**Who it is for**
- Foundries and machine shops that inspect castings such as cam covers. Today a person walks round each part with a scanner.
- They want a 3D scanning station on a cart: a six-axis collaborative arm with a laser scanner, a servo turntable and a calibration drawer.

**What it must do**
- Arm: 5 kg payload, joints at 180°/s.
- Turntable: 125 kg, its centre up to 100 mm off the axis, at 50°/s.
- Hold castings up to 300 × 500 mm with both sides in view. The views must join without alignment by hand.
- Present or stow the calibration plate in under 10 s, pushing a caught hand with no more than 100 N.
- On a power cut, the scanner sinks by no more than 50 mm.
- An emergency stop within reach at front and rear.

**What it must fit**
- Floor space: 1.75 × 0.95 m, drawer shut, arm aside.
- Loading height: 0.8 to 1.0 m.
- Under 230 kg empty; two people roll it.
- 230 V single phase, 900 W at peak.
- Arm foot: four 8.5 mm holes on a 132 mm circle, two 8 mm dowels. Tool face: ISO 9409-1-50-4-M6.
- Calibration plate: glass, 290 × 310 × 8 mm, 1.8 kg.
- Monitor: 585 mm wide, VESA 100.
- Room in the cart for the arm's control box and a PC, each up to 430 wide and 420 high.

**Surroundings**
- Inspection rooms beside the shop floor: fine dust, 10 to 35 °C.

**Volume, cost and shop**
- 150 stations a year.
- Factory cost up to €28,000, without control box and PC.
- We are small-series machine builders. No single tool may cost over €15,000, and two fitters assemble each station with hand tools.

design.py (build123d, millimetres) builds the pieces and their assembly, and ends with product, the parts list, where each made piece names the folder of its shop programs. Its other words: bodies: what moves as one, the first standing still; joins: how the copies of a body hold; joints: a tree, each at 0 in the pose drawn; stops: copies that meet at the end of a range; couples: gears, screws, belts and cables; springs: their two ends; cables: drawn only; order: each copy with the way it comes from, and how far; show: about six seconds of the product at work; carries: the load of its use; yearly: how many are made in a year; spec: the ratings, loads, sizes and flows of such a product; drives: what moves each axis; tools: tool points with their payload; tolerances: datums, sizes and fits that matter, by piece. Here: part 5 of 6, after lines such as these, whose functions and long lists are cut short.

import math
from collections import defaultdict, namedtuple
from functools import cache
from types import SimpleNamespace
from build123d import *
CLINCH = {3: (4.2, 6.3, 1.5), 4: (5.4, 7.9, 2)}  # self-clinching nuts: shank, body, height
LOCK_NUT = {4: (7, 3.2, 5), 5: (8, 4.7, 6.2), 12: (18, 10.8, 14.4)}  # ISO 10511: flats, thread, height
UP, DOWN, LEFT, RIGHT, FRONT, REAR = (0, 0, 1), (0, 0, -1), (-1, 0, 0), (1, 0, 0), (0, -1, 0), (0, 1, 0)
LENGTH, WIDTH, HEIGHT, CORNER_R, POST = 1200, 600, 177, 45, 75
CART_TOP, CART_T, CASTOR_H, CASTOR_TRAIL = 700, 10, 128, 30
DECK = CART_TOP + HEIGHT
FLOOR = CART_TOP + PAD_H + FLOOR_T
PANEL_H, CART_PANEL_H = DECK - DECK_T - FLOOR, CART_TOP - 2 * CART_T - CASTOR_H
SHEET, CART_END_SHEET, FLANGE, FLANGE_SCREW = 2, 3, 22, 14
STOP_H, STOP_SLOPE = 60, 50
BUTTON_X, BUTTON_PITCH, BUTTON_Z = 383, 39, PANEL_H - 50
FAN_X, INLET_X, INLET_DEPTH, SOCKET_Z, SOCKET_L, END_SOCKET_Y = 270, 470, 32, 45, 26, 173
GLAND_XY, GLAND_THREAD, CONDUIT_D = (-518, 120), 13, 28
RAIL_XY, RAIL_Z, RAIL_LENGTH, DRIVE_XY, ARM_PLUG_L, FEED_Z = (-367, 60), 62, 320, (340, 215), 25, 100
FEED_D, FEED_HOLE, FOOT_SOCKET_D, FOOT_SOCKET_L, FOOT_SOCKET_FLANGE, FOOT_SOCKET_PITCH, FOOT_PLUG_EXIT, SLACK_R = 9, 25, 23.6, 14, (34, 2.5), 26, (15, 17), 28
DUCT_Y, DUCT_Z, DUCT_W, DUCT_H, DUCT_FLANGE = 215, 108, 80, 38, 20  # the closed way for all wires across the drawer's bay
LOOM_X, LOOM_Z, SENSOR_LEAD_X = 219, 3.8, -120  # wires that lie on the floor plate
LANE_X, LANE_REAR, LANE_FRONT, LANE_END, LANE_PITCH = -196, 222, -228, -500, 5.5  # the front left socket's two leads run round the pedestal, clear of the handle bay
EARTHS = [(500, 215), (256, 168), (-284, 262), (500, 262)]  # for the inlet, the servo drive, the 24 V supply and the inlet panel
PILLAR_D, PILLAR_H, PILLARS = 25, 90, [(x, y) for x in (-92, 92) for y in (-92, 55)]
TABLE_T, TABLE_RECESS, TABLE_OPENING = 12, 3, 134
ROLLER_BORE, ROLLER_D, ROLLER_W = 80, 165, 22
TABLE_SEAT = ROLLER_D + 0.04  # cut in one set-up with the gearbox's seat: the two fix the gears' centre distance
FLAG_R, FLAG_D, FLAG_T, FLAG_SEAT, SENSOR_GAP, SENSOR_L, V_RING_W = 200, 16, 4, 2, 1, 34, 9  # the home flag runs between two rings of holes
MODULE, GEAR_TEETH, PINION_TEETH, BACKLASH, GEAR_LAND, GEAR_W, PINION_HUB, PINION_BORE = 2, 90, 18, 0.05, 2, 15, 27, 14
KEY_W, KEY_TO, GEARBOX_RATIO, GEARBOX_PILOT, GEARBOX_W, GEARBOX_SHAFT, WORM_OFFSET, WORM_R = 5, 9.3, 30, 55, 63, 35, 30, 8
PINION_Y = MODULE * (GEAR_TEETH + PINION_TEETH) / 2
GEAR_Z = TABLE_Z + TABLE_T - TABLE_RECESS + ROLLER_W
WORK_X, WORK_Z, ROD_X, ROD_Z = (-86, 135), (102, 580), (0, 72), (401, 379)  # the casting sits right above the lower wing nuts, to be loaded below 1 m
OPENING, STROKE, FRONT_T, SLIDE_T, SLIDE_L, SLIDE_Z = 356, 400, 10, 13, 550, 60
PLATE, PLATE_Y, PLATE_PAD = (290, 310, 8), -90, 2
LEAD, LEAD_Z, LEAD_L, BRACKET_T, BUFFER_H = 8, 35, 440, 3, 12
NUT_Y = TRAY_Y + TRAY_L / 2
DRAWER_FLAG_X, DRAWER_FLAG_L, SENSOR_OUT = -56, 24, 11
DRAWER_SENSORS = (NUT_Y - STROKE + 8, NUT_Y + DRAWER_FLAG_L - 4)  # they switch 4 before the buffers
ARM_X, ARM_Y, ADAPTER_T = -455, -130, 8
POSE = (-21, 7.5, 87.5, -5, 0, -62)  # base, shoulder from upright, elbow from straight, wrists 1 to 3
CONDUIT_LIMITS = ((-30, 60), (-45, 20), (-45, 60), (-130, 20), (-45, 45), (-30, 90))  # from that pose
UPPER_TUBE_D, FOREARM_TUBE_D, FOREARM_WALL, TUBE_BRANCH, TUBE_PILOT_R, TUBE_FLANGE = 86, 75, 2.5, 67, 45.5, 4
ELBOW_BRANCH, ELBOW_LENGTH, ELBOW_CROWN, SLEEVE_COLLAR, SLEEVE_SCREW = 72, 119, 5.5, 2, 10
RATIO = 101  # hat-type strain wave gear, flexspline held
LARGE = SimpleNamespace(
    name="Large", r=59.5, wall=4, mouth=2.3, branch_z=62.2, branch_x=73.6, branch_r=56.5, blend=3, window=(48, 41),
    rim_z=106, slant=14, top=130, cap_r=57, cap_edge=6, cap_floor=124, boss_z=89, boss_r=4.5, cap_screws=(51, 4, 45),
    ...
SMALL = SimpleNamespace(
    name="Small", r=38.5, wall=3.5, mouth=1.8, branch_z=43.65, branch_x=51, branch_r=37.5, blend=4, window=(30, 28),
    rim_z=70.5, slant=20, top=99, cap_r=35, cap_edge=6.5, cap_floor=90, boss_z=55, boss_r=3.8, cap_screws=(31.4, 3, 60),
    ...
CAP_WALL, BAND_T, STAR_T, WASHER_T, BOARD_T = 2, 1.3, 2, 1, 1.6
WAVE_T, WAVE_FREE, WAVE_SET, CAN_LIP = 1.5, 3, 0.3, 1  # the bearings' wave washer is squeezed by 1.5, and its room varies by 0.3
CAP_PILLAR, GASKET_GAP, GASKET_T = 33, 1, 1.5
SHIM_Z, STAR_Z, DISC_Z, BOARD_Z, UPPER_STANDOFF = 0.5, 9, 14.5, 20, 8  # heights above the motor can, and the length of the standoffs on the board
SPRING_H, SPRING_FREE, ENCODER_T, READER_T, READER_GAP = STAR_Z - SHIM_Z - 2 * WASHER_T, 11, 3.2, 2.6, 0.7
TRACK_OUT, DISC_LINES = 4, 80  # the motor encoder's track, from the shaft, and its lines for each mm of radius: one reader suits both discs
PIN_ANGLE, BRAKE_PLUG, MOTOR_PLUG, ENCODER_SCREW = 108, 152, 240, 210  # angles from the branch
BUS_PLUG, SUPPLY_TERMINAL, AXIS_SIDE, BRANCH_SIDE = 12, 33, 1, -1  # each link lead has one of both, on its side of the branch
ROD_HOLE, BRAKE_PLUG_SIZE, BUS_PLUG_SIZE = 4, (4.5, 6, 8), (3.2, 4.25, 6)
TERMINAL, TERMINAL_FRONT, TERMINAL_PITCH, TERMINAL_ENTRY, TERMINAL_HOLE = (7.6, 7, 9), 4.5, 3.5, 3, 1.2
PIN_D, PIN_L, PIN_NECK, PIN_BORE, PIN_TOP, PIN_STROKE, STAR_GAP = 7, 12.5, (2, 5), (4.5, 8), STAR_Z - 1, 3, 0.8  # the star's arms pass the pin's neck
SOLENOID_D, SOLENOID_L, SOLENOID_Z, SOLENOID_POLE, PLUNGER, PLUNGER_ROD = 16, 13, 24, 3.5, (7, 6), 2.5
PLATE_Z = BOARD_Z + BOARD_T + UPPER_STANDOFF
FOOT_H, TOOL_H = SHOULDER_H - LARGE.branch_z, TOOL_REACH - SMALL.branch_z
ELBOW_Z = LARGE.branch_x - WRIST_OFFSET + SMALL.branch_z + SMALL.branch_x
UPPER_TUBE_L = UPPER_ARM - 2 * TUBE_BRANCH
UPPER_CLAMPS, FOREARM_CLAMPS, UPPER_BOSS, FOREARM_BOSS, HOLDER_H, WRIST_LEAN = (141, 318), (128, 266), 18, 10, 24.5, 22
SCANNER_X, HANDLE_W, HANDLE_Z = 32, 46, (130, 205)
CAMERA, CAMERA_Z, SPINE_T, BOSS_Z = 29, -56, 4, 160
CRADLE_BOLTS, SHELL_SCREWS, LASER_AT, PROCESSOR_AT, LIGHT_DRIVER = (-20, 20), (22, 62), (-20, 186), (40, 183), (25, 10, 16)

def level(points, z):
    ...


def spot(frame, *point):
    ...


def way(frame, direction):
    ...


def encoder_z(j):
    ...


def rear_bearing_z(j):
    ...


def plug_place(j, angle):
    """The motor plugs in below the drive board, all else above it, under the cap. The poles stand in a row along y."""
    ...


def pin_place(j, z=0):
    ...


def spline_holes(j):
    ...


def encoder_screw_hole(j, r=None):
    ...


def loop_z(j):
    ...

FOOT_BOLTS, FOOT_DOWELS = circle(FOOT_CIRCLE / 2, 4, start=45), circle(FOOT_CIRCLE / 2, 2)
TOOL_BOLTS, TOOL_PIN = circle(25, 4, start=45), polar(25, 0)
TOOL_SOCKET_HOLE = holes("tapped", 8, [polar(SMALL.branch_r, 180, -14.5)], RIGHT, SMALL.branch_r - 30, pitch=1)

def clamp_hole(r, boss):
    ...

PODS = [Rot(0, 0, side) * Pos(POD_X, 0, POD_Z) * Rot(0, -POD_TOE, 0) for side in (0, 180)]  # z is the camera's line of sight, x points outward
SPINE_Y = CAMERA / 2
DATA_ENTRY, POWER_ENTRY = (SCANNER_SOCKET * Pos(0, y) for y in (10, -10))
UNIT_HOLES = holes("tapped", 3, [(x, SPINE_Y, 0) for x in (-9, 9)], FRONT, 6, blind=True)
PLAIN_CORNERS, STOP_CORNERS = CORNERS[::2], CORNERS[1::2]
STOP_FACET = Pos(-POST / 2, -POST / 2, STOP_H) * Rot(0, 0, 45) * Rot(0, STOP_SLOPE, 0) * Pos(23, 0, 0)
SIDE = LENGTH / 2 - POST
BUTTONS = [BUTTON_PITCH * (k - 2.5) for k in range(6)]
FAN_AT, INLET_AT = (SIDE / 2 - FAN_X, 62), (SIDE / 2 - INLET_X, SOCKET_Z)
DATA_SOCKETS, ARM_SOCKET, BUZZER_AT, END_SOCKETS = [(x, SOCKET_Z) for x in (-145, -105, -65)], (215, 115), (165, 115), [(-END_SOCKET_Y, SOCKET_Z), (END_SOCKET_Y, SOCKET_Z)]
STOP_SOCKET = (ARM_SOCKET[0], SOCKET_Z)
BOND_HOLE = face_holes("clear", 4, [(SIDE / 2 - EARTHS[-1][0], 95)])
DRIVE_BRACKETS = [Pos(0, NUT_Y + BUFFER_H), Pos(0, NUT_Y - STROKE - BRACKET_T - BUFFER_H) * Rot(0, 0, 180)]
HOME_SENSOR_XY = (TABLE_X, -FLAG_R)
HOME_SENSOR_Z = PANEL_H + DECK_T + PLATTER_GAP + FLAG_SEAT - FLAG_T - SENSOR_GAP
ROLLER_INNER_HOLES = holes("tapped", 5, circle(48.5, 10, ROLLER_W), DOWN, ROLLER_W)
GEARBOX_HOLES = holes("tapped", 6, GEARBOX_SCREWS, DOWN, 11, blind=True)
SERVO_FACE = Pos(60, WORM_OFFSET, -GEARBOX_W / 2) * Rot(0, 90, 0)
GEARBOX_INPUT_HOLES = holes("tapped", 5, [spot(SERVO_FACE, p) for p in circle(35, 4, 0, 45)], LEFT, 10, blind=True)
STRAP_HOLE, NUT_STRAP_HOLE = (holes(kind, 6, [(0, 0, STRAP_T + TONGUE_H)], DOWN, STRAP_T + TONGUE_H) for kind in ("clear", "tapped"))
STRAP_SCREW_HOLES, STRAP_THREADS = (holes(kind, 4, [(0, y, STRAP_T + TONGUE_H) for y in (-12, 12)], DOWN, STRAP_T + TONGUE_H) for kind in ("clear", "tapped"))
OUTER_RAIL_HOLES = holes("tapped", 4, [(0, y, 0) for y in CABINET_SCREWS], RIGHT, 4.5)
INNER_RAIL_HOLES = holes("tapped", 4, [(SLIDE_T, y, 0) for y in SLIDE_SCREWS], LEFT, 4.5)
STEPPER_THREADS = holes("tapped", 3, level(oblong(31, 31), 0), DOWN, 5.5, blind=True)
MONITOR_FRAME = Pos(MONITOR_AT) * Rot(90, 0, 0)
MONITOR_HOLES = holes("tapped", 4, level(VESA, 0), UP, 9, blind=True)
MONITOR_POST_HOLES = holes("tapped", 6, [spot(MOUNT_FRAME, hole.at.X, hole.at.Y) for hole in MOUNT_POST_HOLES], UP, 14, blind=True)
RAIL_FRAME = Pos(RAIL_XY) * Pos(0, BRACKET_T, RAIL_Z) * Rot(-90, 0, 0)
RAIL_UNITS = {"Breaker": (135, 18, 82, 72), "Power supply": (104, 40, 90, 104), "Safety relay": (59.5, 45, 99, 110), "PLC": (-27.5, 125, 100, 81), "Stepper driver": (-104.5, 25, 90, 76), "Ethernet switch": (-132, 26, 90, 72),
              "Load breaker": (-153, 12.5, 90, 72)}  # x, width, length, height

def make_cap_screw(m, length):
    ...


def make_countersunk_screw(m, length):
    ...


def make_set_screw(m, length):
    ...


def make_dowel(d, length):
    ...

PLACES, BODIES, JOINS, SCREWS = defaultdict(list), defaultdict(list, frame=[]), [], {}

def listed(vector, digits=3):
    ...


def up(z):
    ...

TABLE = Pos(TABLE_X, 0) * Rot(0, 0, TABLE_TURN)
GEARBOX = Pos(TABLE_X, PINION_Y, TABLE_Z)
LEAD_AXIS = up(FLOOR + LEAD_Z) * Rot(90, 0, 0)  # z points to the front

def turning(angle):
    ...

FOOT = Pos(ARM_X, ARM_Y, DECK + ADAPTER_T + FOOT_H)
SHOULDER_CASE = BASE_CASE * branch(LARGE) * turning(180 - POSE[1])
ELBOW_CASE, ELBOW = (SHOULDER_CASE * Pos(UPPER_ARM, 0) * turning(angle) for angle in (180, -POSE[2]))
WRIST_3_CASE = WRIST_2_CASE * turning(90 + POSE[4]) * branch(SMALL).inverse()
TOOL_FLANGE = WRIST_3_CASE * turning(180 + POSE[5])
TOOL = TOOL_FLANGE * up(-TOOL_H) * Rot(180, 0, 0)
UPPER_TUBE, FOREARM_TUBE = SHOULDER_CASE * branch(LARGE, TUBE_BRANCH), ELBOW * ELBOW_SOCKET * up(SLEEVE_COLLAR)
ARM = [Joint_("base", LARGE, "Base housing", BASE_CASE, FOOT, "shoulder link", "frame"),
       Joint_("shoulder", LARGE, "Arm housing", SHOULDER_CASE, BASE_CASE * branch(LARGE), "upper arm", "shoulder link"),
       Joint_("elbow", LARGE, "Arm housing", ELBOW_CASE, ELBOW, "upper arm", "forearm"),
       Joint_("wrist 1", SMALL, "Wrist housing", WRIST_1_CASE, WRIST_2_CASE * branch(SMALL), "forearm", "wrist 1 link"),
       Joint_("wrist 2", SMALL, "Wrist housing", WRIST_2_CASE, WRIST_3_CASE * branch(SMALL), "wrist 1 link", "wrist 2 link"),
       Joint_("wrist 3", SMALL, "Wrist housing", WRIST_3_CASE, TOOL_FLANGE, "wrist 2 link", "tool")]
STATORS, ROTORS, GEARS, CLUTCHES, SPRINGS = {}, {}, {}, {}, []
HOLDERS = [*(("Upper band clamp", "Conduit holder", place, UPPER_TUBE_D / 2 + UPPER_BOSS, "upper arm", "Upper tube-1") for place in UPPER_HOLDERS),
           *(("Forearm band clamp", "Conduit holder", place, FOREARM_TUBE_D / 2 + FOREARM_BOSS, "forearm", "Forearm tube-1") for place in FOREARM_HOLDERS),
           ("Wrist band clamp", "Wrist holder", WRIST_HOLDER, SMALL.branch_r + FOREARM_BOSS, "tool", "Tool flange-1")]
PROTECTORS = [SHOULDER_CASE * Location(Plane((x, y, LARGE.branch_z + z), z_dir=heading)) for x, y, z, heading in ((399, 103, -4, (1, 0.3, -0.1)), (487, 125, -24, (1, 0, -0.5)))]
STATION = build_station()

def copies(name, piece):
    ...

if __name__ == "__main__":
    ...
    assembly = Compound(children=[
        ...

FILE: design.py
        *copies("Cap screw M8x20", make_cap_screw(8, 20)),  # Cap screw M8x20
        *copies("Cap screw M8x25", make_cap_screw(8, 25)),  # Cap screw M8x25
        *copies("Cap screw M8x45", make_cap_screw(8, 45)),  # Cap screw M8x45
        *copies("Countersunk screw M3x8", make_countersunk_screw(3, 8)),  # Countersunk screw M3x8
        *copies("Countersunk screw M4x10", make_countersunk_screw(4, 10)),  # Countersunk screw M4x10
        *copies("Countersunk screw M4x12", make_countersunk_screw(4, 12)),  # Countersunk screw M4x12
        *copies("Countersunk screw M4x16", make_countersunk_screw(4, 16)),  # Countersunk screw M4x16
        *copies("Countersunk screw M4x60", make_countersunk_screw(4, 60)),  # Countersunk screw M4x60
        *copies("Countersunk screw M5x30", make_countersunk_screw(5, 30)),  # Countersunk screw M5x30
        *copies("Countersunk screw M6x25", make_countersunk_screw(6, 25)),  # Countersunk screw M6x25
        *copies("Countersunk screw M6x50", make_countersunk_screw(6, 50)),  # Countersunk screw M6x50
        *copies("Countersunk screw M6x70", make_countersunk_screw(6, 70)),  # Countersunk screw M6x70
        *copies("Countersunk screw M8x30", make_countersunk_screw(8, 30)),  # Countersunk screw M8x30
        *copies("Set screw M4x6", make_set_screw(4, 6)),  # Set screw M4x6
        *copies("Set screw M2x4", make_set_screw(2, 4)),  # Set screw M2x4
        *copies("Dowel 2x12", make_dowel(2, 12)),  # Dowel 2x12
        *copies("Dowel 3x8", make_dowel(3, 8)),  # Dowel 3x8
        *copies("Dowel 3x16", make_dowel(3, 16)),  # Dowel 3x16
        *copies("Dowel 4x8", make_dowel(4, 8)),  # Dowel 4x8
        *copies("Dowel 4x12", make_dowel(4, 12)),  # Dowel 4x12
    ])


# ------------------------------------------------------------------ parts list
def made(material, finish, *names):
    return {name: {"folder": name.lower().replace(" ", "_"), "material": material, "finish": finish} for name in names}


def both(*names):
    return [f"{size} {name}" for name in names for size in ("Large", "Small")]


def bought(name, material, finish, grams, **more):
    return {"bought": name, "material": material, "finish": finish, "grams": grams, **more}


def tapped(*groups):
    return [{"male": False, "d": hole.size, "pitch": hole.pitch, "from": listed(hole.at), "to": listed(hole.at + hole.along * hole.depth)} for group in groups for hole in group]


def thread(male, d, pitch, start, end):
    return [{"male": male, "d": d, "pitch": pitch, "from": [0, 0, start], "to": [0, 0, end]}]


def joint_parts(j, reducer, reducer_grams, motor, motor_grams, bearing):
    shaft, seat, large = round(2 * j.shaft_r), round(2 * j.shaft_r - 2), j is LARGE
    tube_bearing = f"thin section ball bearing {2 * j.journal_r:g} x {2 * j.tube_bearing[0]:g} x {j.tube_bearing[1]}"
    parts = {
        "reducer flexspline": bought(reducer, "alloy steel", "grey steel", reducer_grams[0]),
        "reducer circular spline": bought(reducer, "bearing steel", "bright steel", reducer_grams[1], threads=tapped(spline_holes(j))),
        "reducer wave generator": bought(reducer, "bearing steel", "bright steel", reducer_grams[2]),
        "motor stator": bought(motor, "laminated silicon steel", "steel", motor_grams[0]),
        "motor windings": bought(motor, "copper, potted", "copper", motor_grams[1]),
        "motor rotor": bought(motor, "steel ring with neodymium magnets", "nickel", motor_grams[2]),
        "bearing outer ring": {"bought": bearing, "material": "bearing steel", "finish": "ground steel"},
        "bearing inner ring": {"bought": bearing, "material": "bearing steel", "finish": "ground steel"},
        "bearing wave washer": bought(f"bearing preload wave washer for a {2 * j.bearing[0]} bore, free {WAVE_FREE}, {60 if large else 30} N at {WAVE_T}", "spring steel", "blackened steel", 1 if large else 0.6, flexible=True),
        "tube bearing outer ring": bought(tube_bearing, "bearing steel", "ground steel", j.journal_r / 5),
        "tube bearing inner ring": bought(tube_bearing, "bearing steel", "ground steel", j.journal_r / 8),
        "brake spring": bought(f"crest-to-crest wave spring for a {seat} shaft, free {SPRING_FREE}, {300 if large else 80} N at {SPRING_H}", "spring steel", "blackened steel", 6.5 if large else 2, flexible=True),
        "brake shim": bought(f"shim ring DIN 988 {seat} x {2 * j.shim_r:g} x {WASHER_T}", "steel", "steel", 5 if large else 1.3),
        "circlip": bought(f"shaft circlip DIN 471 {seat} x {j.circlip_t}", "spring steel", "blackened steel", 3 if large else 0.8, flexible=True),
        "shaft seal": bought(f"radial shaft seal {shaft} x {2 * j.seal[0]} x {j.seal[1]}", "rubber NBR", "black rubber", 3),
        "grommet": bought(f"rubber sleeve grommet for a {2 * (j.tube_r - j.tube_wall):g} bore", "rubber", "black rubber", 0.2),
        "felt seal": bought(f"felt sealing washer, bore {2 * j.tube_r}", "felt", "grey plastic", j.tube_r / 50),
        "cap gasket": bought(f"self-adhesive foam sealing tape 3 x {GASKET_T}, {round(6.4 * j.r)} long", "foam", "black rubber", j.r / 200),
        "O-ring": {"bought": f"ORING {j.o_ring[0]}x{j.o_ring[1]}"},
        "motor encoder disc": bought(f"optical encoder disc on a hub, bore {seat}, {DISC_LINES * (j.shaft_r + TRACK_OUT):g} lines", "stainless steel", "chrome", seat / 3),
        "output encoder ring": bought(f"absolute magnetic encoder ring, bore {2 * j.journal_r:g}, 18 bit", "stainless steel", "blackened steel", j.tube_r, threads=tapped(encoder_screw_hole(j))),
        "lead clamp": bought(f"self-adhesive cable clamp for three leads of {j.wire_d}", "PA6", "white plastic", 0.35 if large else 0.15),
        "motor connector": bought("keyed wire-to-board connector, 3 poles, " + ("MR30, 15 A, 30 A peak" if large else "Nano-Fit, 6.5 A"), "PA6 V0", "yellow plastic" if large else "black plastic", 2.5 if large else 0.8),
    }
    return {f"{j.name} {part}": entry for part, entry in parts.items()}


ALUMINIUM, STEEL = "aluminium 6061-T6", "steel DC01"
ANODISED, BLACK, CHARCOAL, SILVER, GREY, BLUE = "#1b1c20 anodised", "#1b1c20 paint", "#2b2d38 paint", "aluminium", "#8f9094 paint", "#a3d0ea plastic"
GEARBOX_NAME = f"low-backlash servo worm gearbox, size 30, {GEARBOX_RATIO} to 1, 20 N m, 8 arcmin, output shaft 14 x 30"
SERVO_NAME = "AC servo motor, frame 60, 200 W, 0.64 N m, 3000 rpm, with 17 bit absolute encoder"
STEPPER_NAME = f"lead screw stepper motor 17 x 40 with encoder, 0.4 N m, Tr8 x {LEAD}, {LEAD_L} long"
ROLLER_NAME = "bolted crossed roller bearing 80 x 165 x 22, static 50.9 kN"
SLIDE_NAME = f"telescopic ball slide 45 x {SLIDE_L} with M4 fixing nuts, 40 kg"
CASTOR_NAME = f"swivel castor with brake, 100 x 32 polyurethane, offset {CASTOR_TRAIL}, stem M12 x 25, 180 kg"
MONITOR_NAME = "monitor 27 inch, 24 V 25 W, VESA 100"
SOLENOID_NAME = f"tubular push solenoid M{SOLENOID_D} x 1 x {SOLENOID_L}, 12 V 2 W, stroke {PIN_STROKE}, 1.2 N on a 48 V pulse"
PIECES = {
    **made("aluminium A356", GREY, "Base housing", "Arm housing", "Wrist housing", "Elbow"),
    **made("PP", BLUE, *both("cap")),
    **made("rubber EPDM", "black rubber", *both("seam band"), "Forearm seam band"),
    **made("acetal (POM)", "white plastic", *both("slide ring")),
    **made(ALUMINIUM, SILVER, *both("output flange", "front flange", "motor can", "cable tube", "rear plate"), "Foot", "Upper tube", "Tube flange", "Forearm tube", "Forearm sleeve", "Elbow sleeve", "Tool flange"),
    **made(ALUMINIUM, SILVER, "Spine", "Heat bridge", "Pedestal", "Table plate", "Table hub", "Handle bar", "Frame spacer"),
    **made("steel C45", "steel", *both("rotor shaft"), "Table gear", "Pinion"),
    **made("spring steel", "blackened steel", *both("brake star")),
    **made("phosphor bronze", "bronze", *both("friction washer"), "Pin guide"),
    **made("steel C45", "ground steel", "Brake pin"),
    **made("spring steel", "steel", "Pin spring"),
    **made("FR4", "green plastic", *both("drive board")),
    **made("PA12", "#24262b plastic", "Conduit holder", "Wrist holder", "Left shell", "Right shell", "Pod cover", "Stop corner"),
    **made("PA12", "#a5a6ad plastic", "Bezel"),
    **made("resin", "#2f7fe0 plastic", "Light guide"),
    **made("acetal (POM)", "black plastic", "Plate clip"),
    **made(ALUMINIUM, ANODISED, "Stem", "Cradle", "Clamp cheek", "Adapter plate", "Floor plate", "Arm deck", "Table deck", "Cart top", "Cart floor", "Pillar", "Fixture plate", "Saddle", "Frame rail", "Frame upright", "Button plate"),
    **made(ALUMINIUM, "#4a4c55 anodised", "Platter"),

    **made(ALUMINIUM, CHARCOAL, "Drawer front"),
    **made("aluminium 6063-T6", ANODISED, "Corner post", "Short corner post", "Cart post", "Fixture post"),
    **made(STEEL, CHARCOAL, "Front panel", "Button panel", "Rear panel", "Inlet panel", "End panel", "Handle bay", "Cart left panel", "Cart right panel", "Cart mullion", "Cart end panel", "Cart rear panel"),
    **made(STEEL, BLACK, "Partition", "Duct floor", "Duct cover", "Rail bracket", "Mast stiffener", "Gear guard", "Tray", "Drive bracket", "Nut bracket", "Front bracket", "Sensor bracket", "Drawer flag", "Seam strip"),
    **made("mild steel S235", BLACK, "Monitor bracket", "Outrigger"),
    **made("mild steel S235", "blackened steel", "Clamp strap", "Tapped strap", "Home flag"),
    **joint_parts(LARGE, "strain wave reducer, hat type 25 on its crossed roller bearing, 100 to 1, 67 N m", (650, 500, 160), "frameless brushless servo motor kit, stator 85 x 13, 48 V, 1.4 N m, wound for 11 A and 3500 rpm", (164, 168, 120), "BEARING 6806 C3"),
    **joint_parts(SMALL, "strain wave reducer, hat type 14 on its crossed roller bearing, 100 to 1, 7.8 N m", (205, 150, 50), "frameless brushless servo motor kit, stator 50 x 8, 48 V, 0.25 N m, wound for 2.5 A and 4500 rpm", (40, 43, 30), "BEARING 6803 C3"),
    "Large bearing outer ring": bought("thin section bearing 30 x 42 x 7, radial, clearance C3, 2.9 kN", "bearing steel", "ground steel", 15),
    "Large bearing inner ring": bought("thin section bearing 30 x 42 x 7, radial, clearance C3, 2.9 kN", "bearing steel", "ground steel", 10),
    "Elbow lead clamp": bought(f"tall self-adhesive cable clamp for three leads of {SMALL.wire_d}", "PA6", "white plastic", 0.35),
    "Brake connector": bought("keyed wire-to-board connector, 2 poles, JST PH, 2 A", "PA6 V0", "white plastic", 0.3),
    "Brake solenoid": bought(SOLENOID_NAME, "steel", "zinc steel", 14, threads=thread(True, SOLENOID_D, 1, SOLENOID_POLE, SOLENOID_L)),
    "Brake plunger": bought(SOLENOID_NAME, "steel", "nickel", 2.4),
    "Supply terminal": bought(f"board screw terminal, 2 poles, pitch {TERMINAL_PITCH}, 1.5 mm2, 17.5 A", "PA6 V0", "green plastic", 1),
    "Bus connector": bought("keyed wire-to-board connector, 2 poles, PicoBlade, 1 A", "PA6 V0", "white plastic", 0.1),
    "Motor encoder reader": bought("reflective optical encoder reader, 3.3 V", "epoxy", "black plastic", 0.1),
    "Output encoder reader": bought("absolute magnetic encoder reader, 3.3 V, SPI", "epoxy", "black plastic", 0.5),
    "Long standoff": bought(f"male-female hexagon standoff M3 x {BOARD_Z} + 5", "brass", "nickel", 3.7, threads=thread(True, 3, 0.5, 0, -5) + thread(False, 3, 0.5, BOARD_Z, BOARD_Z - 6.5)),
    "Short standoff": bought(f"male-female hexagon standoff M3 x {UPPER_STANDOFF} + 5", "brass", "nickel", 1.6, threads=thread(True, 3, 0.5, 0, -5) + thread(False, 3, 0.5, UPPER_STANDOFF, UPPER_STANDOFF - 6.5)),
    "Cap pillar": bought(f"slim male-female hexagon standoff M3 x {CAP_PILLAR} + 5", "steel", "zinc steel", 4.4, threads=thread(True, 3, 0.5, 0, -5) + thread(False, 3, 0.5, CAP_PILLAR, CAP_PILLAR - 6.5)),
    "Tool converter": bought("potted DC/DC converter 25.4 x 25.4, 48 V to 24 V, 15 W, with flying leads", "aluminium", "black paint", 13),
    "Tool socket": bought("tool connector M8, 8 pins, 24 V", "brass", "nickel", 5, threads=thread(True, 8, 1, 0, -9)),
    "Foot dowel": {"bought": "ISO2338 8x20"},
    "Diamond pin": bought("diamond locating pin 8 x 20", "hardened steel", "ground steel", 7),
    "Tool dowel": bought("diamond locating pin 6 x 12", "hardened steel", "ground steel", 2.2),
    "Upper band clamp": bought("T-bolt band clamp 86 with M5 boss", "stainless steel", "stainless steel", 110, flexible=True, threads=tapped(clamp_hole(UPPER_TUBE_D / 2, UPPER_BOSS))),
    "Forearm band clamp": bought("T-bolt band clamp 75 with M5 boss", "stainless steel", "stainless steel", 85, flexible=True, threads=tapped(clamp_hole(FOREARM_TUBE_D / 2, FOREARM_BOSS))),
    "Wrist band clamp": bought("narrow T-bolt band clamp 75 with M5 boss", "stainless steel", "stainless steel", 45, flexible=True, threads=tapped(clamp_hole(SMALL.branch_r, FOREARM_BOSS))),
    "Conduit protector": bought("ball protector for 28 conduit", "PA6", "#303236 plastic", 25),
    "Conduit gland": bought("conduit gland M40 for 28 conduit", "PA6", "black plastic", 25, threads=thread(True, 40, 1.5, 0, -GLAND_THREAD)),
    "Camera": bought("machine vision camera 29 x 29 with 8 mm lens, 5 V 3 W", "aluminium", "black paint", 120, threads=tapped(UNIT_HOLES)),
    "Laser projector": bought("blue line laser projector, three heads, class 2, 5 V 2 W", "aluminium", "#2a3fa0 paint", 80, threads=tapped(UNIT_HOLES)),
    "Image processor": bought("cased FPGA image processing module with USB 3 hub, 24 V 4 W", "aluminium", "aluminium", 35, threads=tapped(UNIT_HOLES)),
    "Ring light": bought("LED ring light 44, blue, 5 V 1 W", "PC", "#7a5cff plastic", 5),
    "Light driver": bought("cased two-channel LED driver with strobe input, 24 V, 2 x 200 mA", "aluminium", "aluminium", 9, threads=tapped(UNIT_HOLES)),
    "Filter window": bought("band-pass filter glass 24 x 2", "glass", "clear", 2),
    "Laser window": bought("coated window glass 49 x 19 x 1", "glass", "clear", 2.3),
    "Scanner spacer": bought("aluminium spacer 8 x 4.5 x 38", "aluminium", "aluminium", 3.5),
    "Scanner socket": bought("locking USB 3 panel connector M12", "PA6", "black plastic", 6, threads=thread(True, 12, 1, 0, -8)),
    "Scanner power socket": bought("locking panel connector M12, 24 V 2 A", "PA6", "black plastic", 6, threads=thread(True, 12, 1, 0, -8)),
    "Keypad": bought("self-adhesive membrane keypad", "PC", "white plastic", 1),
    "Shell screw": {"bought": "TAPPING 2.9x13"},
    "Castor fork": bought(CASTOR_NAME, "steel", "zinc steel", 740, threads=thread(True, 12, 1.75, 0, 25)),
    "Castor wheel": bought(CASTOR_NAME, "PA6", "dark grey plastic", 220),
    "Levelling foot": bought("levelling foot M12 x 125, base 60, 450 kg", "steel", "zinc steel", 150, threads=thread(True, 12, 1.75, 26, 151)),
    "Edge grommet": bought("grommet strip for 2 sheet, 190 long", "rubber", "black rubber", 2.4),
    "Cable clip": bought("self-adhesive flat cable clip, 34 wide", "PA6", "white plastic", 2),
    "Arm plug": bought("keyed push-pull cable plug, 48 V 20 A with bus contacts", "PA6 V0", "black plastic", 15),
    "Stop plug": bought("keyed push-pull cable plug, 4 pins for two stop channels, 24 V", "PA6 V0", "yellow plastic", 13),
    "Foot socket": bought("keyed square flange socket, 48 V 20 A with bus contacts", "PA6 V0", "black plastic", 18),
    "Foot plug": bought("keyed angled push-pull cable plug, 48 V 20 A with bus contacts", "PA6 V0", "black plastic", 12),
    "Pedestal grommet": bought(f"split rubber grommet for a {FEED_HOLE} hole and a {FEED_D} cable", "rubber", "black rubber", 12),
    "Base pad": bought("spacer pad 40 x 9 x 5", "PA6", "black plastic", 7),
    "Handle grip": bought("ribbed grip 90 for a 16 bar", "rubber", "#4f78a8 plastic", 30),
    "Table bearing outer ring": bought(ROLLER_NAME, "bearing steel", "ground steel", 1479),
    "Table bearing inner ring": bought(ROLLER_NAME, "bearing steel", "ground steel", 1121, threads=tapped(ROLLER_INNER_HOLES)),
    "Gearbox": bought(GEARBOX_NAME, "aluminium", "aluminium", 1000, threads=tapped(GEARBOX_HOLES, GEARBOX_INPUT_HOLES)),
    "Gearbox shaft": bought(GEARBOX_NAME, "alloy steel", "steel", 310),
    "Gearbox input": bought(GEARBOX_NAME, "alloy steel", "steel", 115),
    "Servo motor": bought(SERVO_NAME, "aluminium", "black paint", 845),
    "Servo shaft": bought(SERVO_NAME, "alloy steel", "steel", 105),
    "Dust seal": bought("V-ring seal for a 100 shaft", "rubber NBR", "black rubber", 6),
    "Proximity sensor": bought("inductive proximity sensor M8, 24 V, 2 mm", "brass", "nickel", 15, threads=thread(True, 8, 1, 0, -30)),
    "Holding rod": bought("fully threaded socket head screw M6 x 140", "steel", "blackened steel", 27, threads=thread(True, 6, 1, 0, -140)),
    "Rest rod": bought("fully threaded socket head screw M6 x 50", "steel", "blackened steel", 12, threads=thread(True, 6, 1, 0, -50)),
    "Knob rod": bought("star knob 38 with stud M6 x 130", "steel", "#55575e plastic", 43, threads=thread(True, 6, 1, 0, -130)),
    "Wing nut": {"bought": "DIN315 M6"},
    "Target": bought("self-adhesive reflective target 6", "PET", "white plastic", 0.01),
    "Workpiece": bought("cast cam cover under inspection", "aluminium", "#d9dade paint", 3000, prop=True),
    "Calibration plate": bought(f"calibration plate {PLATE[0]} x {PLATE[1]} with certified targets", "glass", "#e9e6fb paint", 1800),
    "Plate pad": bought("self-adhesive foam pad 20 x 3", "foam", "black rubber", 0.15),
    "Slide outer rail": bought(SLIDE_NAME, "steel", "blackened steel", 480, threads=tapped(OUTER_RAIL_HOLES)),
    "Slide inner rail": bought(SLIDE_NAME, "steel", "blackened steel", 317, threads=tapped(INNER_RAIL_HOLES)),
    "Drawer motor": bought(STEPPER_NAME, "steel", "black paint", 260, threads=tapped(STEPPER_THREADS)),
    "Lead screw": bought(STEPPER_NAME, "stainless steel", "stainless steel", 190, threads=thread(True, 8, 2, 4, LEAD_L - 12)),
    "Lead nut": bought(f"flanged lead screw nut Tr8 x {LEAD}", "brass", "brass", 13, threads=thread(False, 8, 2, -3.5, 10)),
    "Lead screw bush": bought("flanged push-in plain bush 6 x 22 with barb", "acetal (POM)", "white plastic", 4),
    "Buffer": bought("rubber buffer 15 x 12 with M4 stud", "rubber", "black rubber", 5, threads=thread(True, 4, 0.7, 0, -6)),
    "Monitor post": bought("monitor post with VESA 100 head", "aluminium", CHARCOAL, 1700, threads=tapped(MONITOR_POST_HOLES)),
    "Monitor": bought(MONITOR_NAME, "ABS", "black plastic", 3000, threads=tapped(MONITOR_HOLES)),
    "Monitor screen": bought(MONITOR_NAME, "glass", "#626874 paint", 800),
    "Push button": bought("panel push button 19 mm, momentary, lit 24 V", "stainless steel", "stainless steel", 20, threads=thread(True, 19, 1, 0, -14)),
    "Mode selector": bought("panel selector switch 19 mm, two positions, lit 24 V", "stainless steel", "stainless steel", 22, threads=thread(True, 19, 1, 0, -14)),
    "Stop button": bought("emergency stop switch M16 with tall 28 head, twist release, 2 NC", "PA6", "#d8261c plastic", 22, threads=thread(True, 16, 1, 0, -14)),
    "Buzzer": bought("flashing panel buzzer 22 mm, 24 V", "PC", "dark grey plastic", 20, threads=thread(True, 22, 1, 0, -14)),
    **{f"{use} socket": bought(f"keyed panel socket M22, {rating}", "zinc", "nickel", 35, threads=thread(True, 22, 1, 0, -14))
       for use, rating in (("Arm", "feed-through, 48 V 20 A with bus contacts"), ("Stop", "feed-through, 4 pins for two stop channels, 24 V"), ("Accessory", "12 pins, 24 V and data"),
                           ("Ethernet", "RJ45 feed-through"), ("USB", "USB 3 feed-through"), ("Video", "HDMI feed-through"))},
    **{f"Panel nut M{d}": bought(f"panel nut M{d} x {pitch}", "brass", "nickel", grams, threads=thread(False, d, pitch, 0, -3))
       for d, pitch, grams in ((8, 1, 0.9), (12, 1, 1.5), (16, 1, 2.8), (19, 1, 3.5), (22, 1, 5), (40, 1.5, 16))},
    "Fan": bought("axial fan 80 x 80 x 25, 24 V 2 W", "PBT-GF30", "black plastic", 80),  # its impeller is one solid with it
    "Mains inlet": bought("IEC appliance inlet C14 with two-pole switch and fuse, 250 V 10 A", "PA6 V0", "black plastic", 30),
    "DIN rail": bought(f"top-hat rail 35 x 7.5, {RAIL_LENGTH} long", "steel", "zinc steel", 95),
    "Breaker": bought("circuit breaker 1P+N, 230 V 6 A, for rail", "PA6 V0", "white plastic", 120),
    "Power supply": bought("rail power supply 230 V to 24 V, 150 W", "aluminium", "aluminium", 600),
    "Load breaker": bought("electronic circuit breaker 24 V, four channels of 0.5 to 4 A, for rail", "PA6 V0", "grey plastic", 70),
    "Safety relay": bought("two-channel safety relay 24 V, 7 safety contacts 6 A and 1 signal contact, for rail", "PA6 V0", "yellow plastic", 380),
    "PLC": bought("compact PLC 24 V, 24 inputs, 16 outputs, Ethernet, for rail", "PC-ABS V0", "grey plastic", 450),
    "Stepper driver": bought("stepper driver 24 V 2 A, for rail", "PA6 V0", "green plastic", 120),
    "Ethernet switch": bought("Ethernet switch, 5 ports, 24 V, for rail", "aluminium", "blue paint", 180),
    "Servo drive": bought("servo drive 230 V 200 W with safe torque off", "aluminium", "dark grey paint", 800),
    **{f"Lock nut M{m}": {"bought": f"ISO10511 M{m}"} for m in LOCK_NUT},
    **{f"Clinch nut M{m}": {"bought": f"CLINCH M{m}"} for m in CLINCH},
    "Toothed washer": bought("toothed lock washer for M4, DIN 6797 A", "spring steel", "zinc steel", 0.1),
    "Earth lug": bought("ring terminal M4 for the earth wire", "copper", "tin", 1),
    **SCREWS,
}
PIECES["Tapped strap"]["threads"] = tapped(NUT_STRAP_HOLE, STRAP_THREADS)


# ------------------------------------------------------------------ axes and drives
def axis(name, kind, on, moves, frame, **more):
    return {"name": name, "type": kind, "on": on, "moves": moves, "at": listed(frame.position), "axis": listed(way(frame, UP), 7), **more}


LINKS = ["frame", "shoulder link", "upper arm", "forearm", "wrist 1 link", "wrist 2 link", "tool"]
JOINTS, COUPLES, DRIVES = [], [], []
# The ranges are the arm's own. While the conduit is on, which slides in its four upper holders, the controller's safety limits hold each drive within CONDUIT_LIMITS, in jogging and hand guiding too.
for joint, parent, child, posed, limits in zip(ARM, LINKS, LINKS[1:], POSE, CONDUIT_LIMITS):
    j, rotor, star, pin = joint.size, joint.name + " rotor", joint.name + " brake star", joint.name + " brake pin"
    flipped = joint.name in ("shoulder", "elbow")  # these count forward from upright, against their housings' z
    sense = (-1 if flipped else 1) * (1 if child == joint.driven else -1)
    JOINTS += [axis(joint.name, "hinge", parent, child, joint.housing * Rot(180 * flipped, 0, 0), range=[-360 - posed, 360 - posed]),
               axis(rotor, "hinge", joint.case, rotor, joint.housing * up(j.stack[0])),
               axis(star, "hinge", rotor, star, joint.housing * up(j.can_back + STAR_Z + STAR_T / 2), holds_by=CLUTCHES[joint.name]),
               axis(pin, "slide", joint.case, pin, joint.housing * pin_place(j, PIN_TOP / 2), range=[0, PIN_STROKE])]
    COUPLES.append({"follows": rotor, "drive": joint.name, "ratio": sense * RATIO, "between": [GEARS[joint.name][0], GEARS[joint.name][2 if child == joint.driven else 1]], "unit": True})
    DRIVES.append({"joint": joint.name, "by": [STATORS[joint.name], ROTORS[joint.name]], "rated": 67 if j is LARGE else 7.8, "peak": 150 if j is LARGE else 28, "speed": 180, "brake": True, "limits": list(limits)})
JOINTS += [axis("turntable", "hinge", "frame", "platter", TABLE * up(GEAR_Z - ROLLER_W / 2)),
           axis("workpiece", "slide", "platter", "workpiece", TABLE * up(DECK + WORK_Z[0]) * Rot(90, 0, 0), range=[0, 120], comes_out=True, holds_by=["Knob rod-1", "Workpiece-1"]),  # six rods clamp it, and it is lifted out by hand
           axis("pinion", "hinge", "frame", "pinion", GEARBOX),
           axis("servo rotor", "hinge", "frame", "servo rotor", GEARBOX * SERVO_FACE),
           axis("drawer", "slide", "frame", "drawer", Pos(0, NUT_Y - STROKE, FLOOR + SLIDE_Z) * Rot(-90, 0, 0), range=[0, STROKE]),
           axis("lead screw", "hinge", "frame", "lead screw", DRIVE_BRACKETS[0] * LEAD_AXIS)]
COUPLES += [{"follows": "pinion", "drive": "turntable", "ratio": -GEAR_TEETH / PINION_TEETH, "between": ["Pinion-1", "Table gear-1"]},
            {"follows": "servo rotor", "drive": "pinion", "ratio": GEARBOX_RATIO, "between": ["Gearbox input-1", "Gearbox shaft-1"], "unit": True},
            {"follows": "lead screw", "drive": "drawer", "ratio": 360 / LEAD, "between": ["Lead screw-1", "Lead nut-1"], "starts": 4}]
DRIVES += [{"joint": "turntable", "by": ["Servo motor-1", "Servo shaft-1"], "rated": 50, "peak": 120, "speed": 50},
           {"joint": "drawer", "by": ["Drawer motor-1", "Lead screw-1"], "rated": 60, "peak": 75, "speed": 80}]


# ------------------------------------------------------------------ cables
def cable(d, colour, corners):
    """A cable along straight runs from corner to corner, each a (body, point), with bends of 3.5 diameters."""
    runs = [(b[1] - a[1]).normalized() for a, b in zip(corners, corners[1:])]
    through = [(*corners[0], runs[0])]
    for (body, point), before, after in zip(corners[1:], runs, runs[1:]):
        back = max(3.5 * d * math.tan(math.radians(before.get_angle(after)) / 2), 1)
        through += [(body, point - before * back, before), (body, point + after * back, after)]
    return lead(d, colour, [*through, (*corners[-1], runs[-1])])


def lead(d, colour, through):
    return {"d": d, "finish": f"{colour} plastic", "through": [[body, listed(point, 2), listed(heading.normalized())] for body, point, heading in through]}


def along(body, frame, *points):
    return [(body, spot(frame, *point)) for point in points]


def passing(body, frame, point=(0, 0, 0), heading=UP):
    return body, spot(frame, *point), way(frame, heading)


def abreast(j, k):
    return k * (j.wire_d + 0.1)


def off_the_board(j, side, k):
    """Where a link lead leaves its terminal (k = -1, 1) or bus plug (0), and its first corner."""
    if not k:
        plug = spot(plug_place(j, side * BUS_PLUG), 0, 0, BUS_PLUG_SIZE[2])
        return [plug, (plug.X, plug.Y, loop_z(j))]
    place = plug_place(j, side * SUPPLY_TERMINAL)
    return [spot(place, x, k * TERMINAL_PITCH / 2, TERMINAL_ENTRY) for x in (TERMINAL_FRONT, TERMINAL_FRONT + 4.6 * j.wire_d)]


def down_the_axis(joint, k, beyond):
    """From a drive board over the rear plate and through the cable tube, where the wires twist, to the corners beyond the joint."""
    j, y, start = joint.size, abreast(joint.size, k), turning(AXIS_SIDE * BUS_PLUG)
    over = [spot(start, x, y, z) for x, z in [(j.slot_r, loop_z(j))] * abs(k) + [(0, loop_z(j)), (0, encoder_z(j))]]
    if k:
        between = spot(start, 0, y) + level([spot(joint.housing.inverse(), beyond[0][1])], 0)[0]
        over += level([between.normalized() * abs(y)], encoder_z(j) / 2)
    return along(joint.case, joint.housing, *off_the_board(j, AXIS_SIDE, k), *over) + beyond


def out_the_branch(joint, k):
    """From a drive board down the slot beside the motor can, and out through the housing's window."""
    j = joint.size
    down = [(j.slot_r, j.branch_z)] if k else [(j.slot_r, loop_z(j)), (j.slot_r + abreast(j, 1), j.branch_z)]
    return along(joint.case, joint.housing, *off_the_board(j, BRANCH_SIDE, k), *((x, abreast(j, k), z) for x, z in [*down, (j.branch_x, j.branch_z)]))


def arm_wires():
    base, shoulder, elbow, wrist_1, wrist_2, wrist_3 = ARM
    wires = []
    for k, colour in ((-1, "red"), (1, "black"), (0, "white")):  # 48 V, return, and the twisted bus pair as one lead
        y, low, high = abreast(LARGE, k), FOOT_PLUG_EXIT[1] - ADAPTER_T - FOOT_H, -9.5
        r = SLACK_R + y  # one turn of 190 lies slack in the foot
        feed = along("frame", FOOT, (FOOT_PLUG_EXIT[0], -y, low), (r, -y, low), (r, r, low), (-r, r, low), (-r, -r, high), (y, -r, high), (y, 0, high), (y, 0, 0))
        half_turn = along("upper arm", UPPER_TUBE, (y, 0, UPPER_TUBE_L / 2))
        wires += [cable(LARGE.wire_d, colour, corners) for corners in (
            down_the_axis(base, k, feed[::-1]), down_the_axis(shoulder, k, out_the_branch(base, k)[::-1]), out_the_branch(shoulder, k) + half_turn + out_the_branch(elbow, k)[::-1])]
        y = abreast(SMALL, k)
        bend = along("forearm", ELBOW, (0, y, 0), (0, y, -ELBOW_Z), (ELBOW_BRANCH, y, -ELBOW_Z))
        tool = along("tool", TOOL_FLANGE, (9 - SMALL.branch_r, y, TOOL_SOCKET_HOLE[0].at.Z), (0, y, TOOL_SOCKET_HOLE[0].at.Z), (0, y, 0))
        if colour != "white":
            wires.append(cable(1.2, colour, along("tool", TOOL_FLANGE, (-4.7, y, -18), (9 - SMALL.branch_r, y, -16))))
            tool = along("tool", TOOL_FLANGE, (0, y, -16), (0, y, 0))
        wires += [cable(SMALL.wire_d, colour, down_the_axis(joint, k, far_end[::-1])) for joint, far_end in (
            (elbow, out_the_branch(wrist_1, k) + bend[::-1]), (wrist_1, out_the_branch(wrist_2, k)), (wrist_2, out_the_branch(wrist_3, k)), (wrist_3, tool))]
    for joint in ARM:
        j, case = joint.size, joint.housing
        motor, brake, coil = plug_place(j, MOTOR_PLUG), plug_place(j, BRAKE_PLUG), pin_place(j, SOLENOID_Z + 2).position
        for y, colour in ((-j.pole, "yellow"), (0, "blue"), (j.pole, "brown")):
            wires.append(cable(j.phase_d, colour, along(joint.case, case * motor, (0, y, j.plug[2]), (0, y, motor.position.Z - j.stack[1] - j.winding))))
        for y, colour in ((-1, "red"), (1, "black")):
            loop = [spot(brake, x, y, z) for x, z in ((0, BRAKE_PLUG_SIZE[2]), (0, 12.5), (7.5, 12.5), (7.5, 4.4 - 0.8 * y))]
            wires.append(cable(0.9, colour, along(joint.case, case, *loop, coil + (loop[-1] - coil).normalized() * SOLENOID_D / 2 - (0, 0, 0.3 * y))))
        wires.append(cable(1, "grey", along(joint.case, case, (-j.tube_r - 7, 0, j.can_back + PLATE_Z - READER_T), (-j.tube_r - 7, 0, j.can_back + BOARD_Z + BOARD_T))))
    return wires


def scanner_wires():
    """Sockets, cameras, projector and light driver each go to the image processor, and the ring lights to their driver"""
    frame, (x, z), y = TOOL * Pos(SCANNER_X, 0), PROCESSOR_AT, SPINE_Y - 6.5
    near, far = (spot(place, -CAMERA / 2, side * y, CAMERA_Z) for place, side in zip(PODS, (1, -1)))
    ways = [(near, (x + 28, y, near.Z)),
            (far, (-70, y, 174), (-70, y, 146), (x - 4, y, 146), (x - 4, y, z - 12)),
            ((LASER_AT[0] + 24, y, z), (x - 28, y, z))]
    cores = ((-2.5, "red"), (0, "black"), (2.5, "blue"))  # supply, return, and data or strobe
    runs = [(2, colour, *(Vector(p) + (0, side, 0) for p in points)) for points in ways for side, colour in cores]
    top, front = BOSS_Z + LIGHT_DRIVER[2] / 2, SPINE_Y - LIGHT_DRIVER[1]
    for (side, colour), entry in zip(cores, (POWER_ENTRY, POWER_ENTRY, DATA_ENTRY)):
        runs += [(2, colour, spot(entry, 0, side, -8), spot(entry, 0, side, -27), (0, side, 140), (x + 8, y + side, 140), (x + 8, y + side, z - 12)),
                 (1.2, colour, (-SCANNER_X, y + side, top), (-SCANNER_X, y + side, top + 4.5), (x - 28, y + side, top + 4.5))]
    for place, side in zip(PODS, (1, -1)):
        for lane, colour in ((-4, "red"), (-5.5, "black")):
            light, foot = (spot(place, -16, side * lane, depth) for depth in (-4, -85))
            out = -SCANNER_X - side * lane
            runs.append((1.2, colour, (out, front, BOSS_Z), (out, lane, BOSS_Z), (out, lane, foot.Z), foot, light))
    return [cable(d, colour, along("tool", frame, *points)) for d, colour, *points in runs]


def inside(*points):
    """Points in the base, their heights taken from its floor."""
    return along("frame", up(FLOOR), *points)


def terminal(unit, side, shift, y):
    """A terminal on the upper (1) or lower (-1) step of a rail unit, and the corner behind it."""
    x, _, length, tall = RAIL_UNITS[unit]
    at = spot(RAIL_FRAME, x + shift, -side * (length / 2 - 9), tall - 22)
    return [tuple(at), (at.X, y, at.Z)]


def across(unit, side, shift, y, z, run=25):
    """From a rail unit up to its lane in the duct, and through that to the turntable's side."""
    start = terminal(unit, side, shift, y)
    return [*start, (start[1][0] + run, y, z), (OPENING / 2 + 6, y, z)]


def grounded(unit, shift, y, z=LOOM_Z):
    """From a lower terminal down to the floor plate."""
    at = terminal(unit, -1, shift, y)[0]
    return [at, (at[0], at[1] + 12, at[2]), (at[0], y, z)]


def forward(unit, shift, y, x, to, side=1, run=25):
    """Through the duct's lowest tier, down to the floor plate, and under the clips toward the front."""
    return [*across(unit, side, shift, y, TIERS[0], run), (LOOM_X + x, y, TIERS[0]), (LOOM_X + x, y, LOOM_Z), (LOOM_X + x, to, LOOM_Z)]


def servo_terminal(shift, height):
    return [(DRIVE_XY[0] + shift, DRIVE_XY[1] + 6, z) for z in (100, height)]


TIERS = [DUCT_Z + DUCT_H / 2 + z for z in (-8, 0, 8)]


def base_wires():
    """The wiring inside the base"""
    back, front, end, (low, middle, high) = WIDTH / 2 - SOCKET_L, 29 - WIDTH / 2, LENGTH / 2 - SOCKET_L, TIERS
    (ethernet_x, usb_x, video_x), (arm_x, buzzer_x), (gland_x, gland_y) = (SIDE / 2 - x for x, _ in DATA_SOCKETS), (-SIDE / 2 - x for x, _ in (ARM_SOCKET, BUZZER_AT)), GLAND_XY
    tabs, earth, sensor_x, (open_y, shut_y) = WIDTH / 2 - INLET_DEPTH, "#b5c92a", DRAWER_FLAG_X - SENSOR_GAP - SENSOR_L, DRAWER_SENSORS
    starts = [(INLET_X + 12, tabs, SOCKET_Z), (INLET_X + 12, EARTHS[0][1], SOCKET_Z)], servo_terminal(-72, 113), terminal("Power supply", -1, 5, 230), [(EARTHS[-1][0], WIDTH / 2 - SHEET - 1.5, BOND_HOLE[0].at.Z - 12)]
    runs = [(3, earth, *start, (x + 12, y, start[-1][2]), (x + 12, y, 1.5)) for start, (x, y) in zip(starts, EARTHS)]
    for k, colour in ((-3, "brown"), (3, "blue")):  # double-insulated, along the duct's rear wall
        y = DUCT_Y + 27 + k
        runs += [(3, colour, *across("Breaker", 1, -k, y, middle, 0), (INLET_X - 45, y, middle), (INLET_X + k, 228 + k, middle), (INLET_X + k, 228 + k, SOCKET_Z), (INLET_X + k, tabs, SOCKET_Z)),
                 (3, colour, *terminal("Breaker", -1, 0.6 * k - 4, 178 + k), *terminal("Power supply", 1, 13 - k, 178 + k)[::-1]),
                 (3, colour, *across("Breaker", -1, 4 - 0.6 * k, y, low, 20), (250, y, low), *servo_terminal(-56 + 1.5 * k, low)[::-1])]
    for k, colour in ((-1.2, "red"), (1.2, "black")):
        for n, (unit, shift) in enumerate((("Safety relay", 10), ("PLC", 56), ("Stepper driver", 9), ("Ethernet switch", 0))):
            source = ("Safety relay", -19) if (unit, colour) == ("Stepper driver", "red") else ("Power supply", 5 * n - 16 + k)
            runs.append((2.2, colour, *grounded(*source, 190 + 6 * n + k), *grounded(unit, shift - k, 190 + 6 * n + k)[::-1]))
        runs.append((1.6, colour, *across("Power supply", 1, -2 * k, DUCT_Y + 18, high + k), (215, DUCT_Y + 18, high + k), (FAN_X + 2 * k, 286, high + k), (FAN_X + 2 * k, 286, FAN_AT[1] + 40)))
        feed, fused, scanner = terminal("Power supply", 1, 2 * k - 12, 160 + k), terminal("Load breaker", 1, 3.4 - k, 135 + k), terminal("Load breaker", 1, k - 3.4, gland_y + 2)
        runs += [(2.2, colour, *feed, (*feed[1][:2], 115.5), (*fused[1][:2], 115.5), *fused[::-1]), (2.2, colour, *scanner, (*scanner[1][:2], PANEL_H))]
    beside = END_SOCKET_Y - LANE_PITCH  # the sockets' fused feeds have two cores each
    lane = [(LANE_X - LANE_PITCH, LANE_REAR - LANE_PITCH), (LANE_X - LANE_PITCH, LANE_FRONT + LANE_PITCH), (LANE_END + LANE_PITCH / 2, LANE_FRONT + LANE_PITCH)]
    runs += [(3.5, "red", *terminal("Load breaker", -1, 0, beside), (-548, beside, SOCKET_Z), (-end, beside, SOCKET_Z)),
             (3.5, "red", *grounded("Load breaker", -4.2, lane[0][1]), *level(lane, LOOM_Z), (-548, -beside, SOCKET_Z), (-end, -beside, SOCKET_Z)),
             (4, "red", *forward("Load breaker", 4, DUCT_Y + 12, 13.4, -END_SOCKET_Y, -1, 150), (480, -END_SOCKET_Y, LOOM_Z), (530, -END_SOCKET_Y, SOCKET_Z), (end, -END_SOCKET_Y, SOCKET_Z)),
             (5, "black", (video_x, back, SOCKET_Z), (video_x, 255, SOCKET_Z), (video_x, 255, 8), (535, 240, 8), (535, END_SOCKET_Y, SOCKET_Z), (end, END_SOCKET_Y, SOCKET_Z)),
             (FEED_D, "black", (ARM_X, ARM_Y, DECK - FLOOR - FOOT_SOCKET_L), (ARM_X, ARM_Y, FEED_Z), (ARM_X, -35, FEED_Z), (ARM_X, 40, 124), (arm_x, 175, 124), (arm_x, 215, ARM_SOCKET[1]), (arm_x, back - ARM_PLUG_L, ARM_SOCKET[1]))]
    runs += [(4, "yellow", *across("Safety relay", 1, -6, DUCT_Y + 6, middle), *servo_terminal(-30, middle)[::-1]),
             (5, "grey", *across("PLC", 1, 12, DUCT_Y + 6, high), *servo_terminal(0, high)[::-1]),
             (6, "orange", *servo_terminal(35, 122), *((458, y, z) for y, z in ((200, 122), (200, PILLAR_H - GEARBOX_W / 2), (PINION_Y + WORM_OFFSET + 40, PILLAR_H - GEARBOX_W / 2)))),
             (5, "green", *servo_terminal(62, 118), *((472, y, z) for y, z in ((206, 118), (206, PILLAR_H - GEARBOX_W / 2), (PINION_Y + WORM_OFFSET + 40, PILLAR_H - GEARBOX_W / 2)))),
             (5, "black", *grounded("Stepper driver", -6, 268), (-240, 272, LOOM_Z), (-215, 291, 12), (-150, 291, 12), (-80, 291, 80), (0, 275, 80), (0, 275, LEAD_Z + 21)),
             (3, "grey", *terminal("Safety relay", 1, -18, 176), *terminal("PLC", 1, 18, 176)[::-1]),
             (3, "grey", *terminal("Stepper driver", 1, 2, 145), *terminal("PLC", 1, -52, 145)[::-1]),
             (4, "blue", *terminal("Ethernet switch", 1, 5, 155), *terminal("PLC", 1, -45, 155)[::-1]),
             (4, "blue", *across("Ethernet switch", 1, -5, DUCT_Y - 15, high, 0), (ethernet_x, DUCT_Y - 15, high), (ethernet_x, 253, high), (ethernet_x, 253, SOCKET_Z), (ethernet_x, back, SOCKET_Z)),
             (5, "black", (gland_x, gland_y + 2, PANEL_H), (gland_x, gland_y + 2, 128), (gland_x, DUCT_Y - 5, high), (usb_x, DUCT_Y - 5, high), (usb_x, 255, high + 4), (usb_x, 255, SOCKET_Z), (usb_x, back, SOCKET_Z)),
             (3, "grey", *terminal("PLC", 1, buzzer_x - RAIL_XY[0] - RAIL_UNITS["PLC"][0], 230), (buzzer_x, 250, BUZZER_AT[1]), (buzzer_x, WIDTH / 2 - 40, BUZZER_AT[1])),
             (4, "yellow", *terminal("Safety relay", -1, 4, 234), (arm_x, 234, STOP_SOCKET[1]), (arm_x, back - ARM_PLUG_L, STOP_SOCKET[1])),
             (3, "black", *forward("PLC", 4, DUCT_Y, 4.6, HOME_SENSOR_XY[1]), (*HOME_SENSOR_XY, LOOM_Z), (*HOME_SENSOR_XY, HOME_SENSOR_Z - SENSOR_L)),
             (3, "black", *grounded("PLC", 29, 285, 12), (sensor_x - 15, 285, 12), (sensor_x - 15, shut_y, LEAD_Z), (sensor_x, shut_y, LEAD_Z)),
             (3, "black", *grounded("PLC", 36, 280, 16), *((SENSOR_LEAD_X, y, z) for y, z in ((280, 16), (240, LOOM_Z), (open_y, LOOM_Z), (open_y, LEAD_Z))), (sensor_x, open_y, LEAD_Z)),
             (5, "grey", *terminal("PLC", -1, -50, 174), (-530, END_SOCKET_Y, SOCKET_Z), (-end, END_SOCKET_Y, SOCKET_Z)),
             (5, "grey", *grounded("PLC", 44, LANE_REAR, 9), (LANE_X, LANE_REAR, 9), (LANE_X, LANE_FRONT, 9), (LANE_END, LANE_FRONT, LOOM_Z), (-548, -END_SOCKET_Y, SOCKET_Z), (-end, -END_SOCKET_Y, SOCKET_Z))]
    for k, x in enumerate(BUTTONS):
        y = -208 - 4 * k
        runs.append((3, "grey", *forward("PLC", 26 + 6 * k, DUCT_Y - 5 - 5 * k, 1.4 - 3.2 * k, y), (BUTTON_X - x, y, LOOM_Z), (BUTTON_X - x, y, BUTTON_Z), (BUTTON_X - x, front, BUTTON_Z)))
    wires = [cable(d, colour, inside(*points)) for d, colour, *points in runs]
    for corner, points in zip(STOP_CORNERS, ([*terminal("Safety relay", -1, -6, 222), (-470, 200, 40)], [*forward("Safety relay", 6, DUCT_Y + 6, 8.5, -190), (470, -190, LOOM_Z)])):
        wires.append(cable(4, "yellow", inside(*points) + along("frame", up(DECK - STOP_H) * corner * STOP_FACET, (0, 0, -95), (0, 0, -36))))
    return wires

def outer_leads():
    """The conduit with the scanner's data and supply leads in it, and the monitor's two leads."""
    upper, fore, scanner = SHOULDER_CASE * up(LARGE.branch_z), ELBOW * up(-ELBOW_Z), TOOL * Pos(SCANNER_X, 0)
    eyes = [(body, place * Pos(r + HOLDER_H, 0)) for _, _, place, r, body, _ in HOLDERS]
    last = eyes[-1][1] * Rot(0, WRIST_LEAN, 0)
    conduit = [passing("frame", Pos(*GLAND_XY, DECK - GLAND_THREAD)), passing("frame", Pos(*GLAND_XY, DECK + 12)), passing("frame", Pos(*GLAND_XY, DECK), (30, -70, 117), (-0.15, -1, 0.55)),
               passing("upper arm", upper, (-4, 128, -60), (0.3, 0, 1)), passing("upper arm", upper, (87, 93, 9), (1, -0.4, 0)),  # this bow is the slack for the base's turn
               *(passing(*eye) for eye in eyes[:2]), *(passing("upper arm", place) for place in PROTECTORS),
               passing("upper arm", upper, (546, 84, -86), (0.1, -1, -0.7)), passing("forearm", fore, (15, 92, 8), (1, -0.33, -0.2)), *(passing(*eye) for eye in eyes[2:4]),
               passing("forearm", fore, (420, 82, 25), (1, 0.1, 0.35)), passing("wrist 2 link", WRIST_3_CASE, (-84, 30, 126), (-1, -0.35, -0.3)), passing("tool", last, (0, 0, 16), DOWN), passing("tool", last, (0, 0, -20), DOWN)]
    leads = [lead(CONDUIT_D, "#303236", conduit)]
    for d, y, entry in ((5, -1.8, DATA_ENTRY), (4, 2.7, POWER_ENTRY)):  # data, and the sheathed 24 V pair
        leads.append(lead(d, "black", [passing("tool", last, (0, 2 * y, -10), DOWN), passing("tool", WRIST_3_CASE, (-22, -30, -80 + 1.2 * y), (0.7, -0.7, -0.15)),
                                       passing("tool", scanner * entry, (-22, 4, 50 + 1.5 * y), (1, -0.3, 0)), passing("tool", scanner * entry, (0, 0, 20), DOWN)]))
    for (y, z), x, drop in zip(END_SOCKETS, (-80, 120), (((-80, -190, -22), (-80, -238, -60), (-44, -238, -135)), ((120, -160, -22), (72, -205, -22), (45, -240, -110), (-44, -290, -140)))):
        hanging, beside = along("frame", MONITOR_FRAME, (x, -70, 0), (x, -70, -22), *drop), LENGTH / 2 + 28
        leads.append(cable(4, "black", hanging + inside((beside, hanging[-1][1].Y, z), (beside, y, z), (LENGTH / 2 + 2, y, z))))
    return leads


CABLES = arm_wires() + scanner_wires() + base_wires() + outer_leads()


def fits(points, **band):
    return {"general": "ISO 2768-mK", "features": [{"at": listed(point), "size": "H7", **band} for point in points]}


def lengths(datum, *faces):
    return {"general": "ISO 2768-mK", "datums": [listed(datum)], "features": [{"at": listed(point), "place": 0.05} for point in faces]}


TOLERANCES = {"Foot": fits(level(FOOT_DOWELS, 4 - FOOT_H), position=0.1), "Adapter plate": fits(level(FOOT_DOWELS, ADAPTER_T / 2), position=0.1),
              "Tool flange": fits(level([TOOL_PIN], 3 - TOOL_H), position=0.03), "Stem": fits(level([TOOL_PIN], 3), position=0.03), "together": [["Arm deck", "Adapter plate"], ["Upper tube", "Tube flange"]],
              "Table plate": fits([(0, PINION_Y, TABLE_T / 2)], position=0.03), "Large output flange": fits([(0, LARGE.spigot_r - 0.02, -LARGE.band)], size="h8")}
TOLERANCES["Foot"]["features"].append({"at": [0, LARGE.spigot_r, -LARGE.band], "size": "H8"})
TOLERANCES["Table plate"]["features"].append({"at": [0, -TABLE_SEAT / 2, TABLE_T - TABLE_RECESS / 2], "size": [-0.03, 0.03], "position": 0.05})
for j in (LARGE, SMALL):  # the lengths that set the bearings' preload, the motor encoder's gap and the star's height
    mouth, shoulder_r = (0, j.stator_r + 2, j.back + j.flange_t), j.shaft_r + 0.7
    TOLERANCES |= {f"{j.name} motor can": lengths(mouth, (0, j.bearing[0] - 1, j.can_back - CAN_LIP), (0, j.bearing[0] - 1, j.can_back)),
                   f"{j.name} front flange": lengths(mouth, (0, j.seal[0] + 0.65, j.hub_end - j.bearing[1])),
                   f"{j.name} rotor shaft": lengths((0, shoulder_r, j.hub_end), (0, shoulder_r, rear_bearing_z(j)), (j.tube_r + 1.3, 0, j.can_back + DISC_Z + 3))}

product = {
    "name": "3D scanning station with a collaborative robot arm and turntable",
    "yearly": 150,
    "pieces": PIECES,
    "bodies": BODIES,
    "joins": JOINS,
    "joints": JOINTS,
    "couples": COUPLES,
    "drives": DRIVES,
    "springs": SPRINGS,
    "stops": [{"joint": "drawer", "at": 0, "between": ["Nut bracket-1", "Buffer-1"]}, {"joint": "drawer", "at": STROKE, "between": ["Nut bracket-1", "Buffer-2"]}],
    "tools": [{"on": "Tool flange-1", "at": listed(TOOL.position), "payload_kg": 5}],
    "tolerances": TOLERANCES,
    "carries": [{"on": ["Platter-1"], "newtons": 1230}],
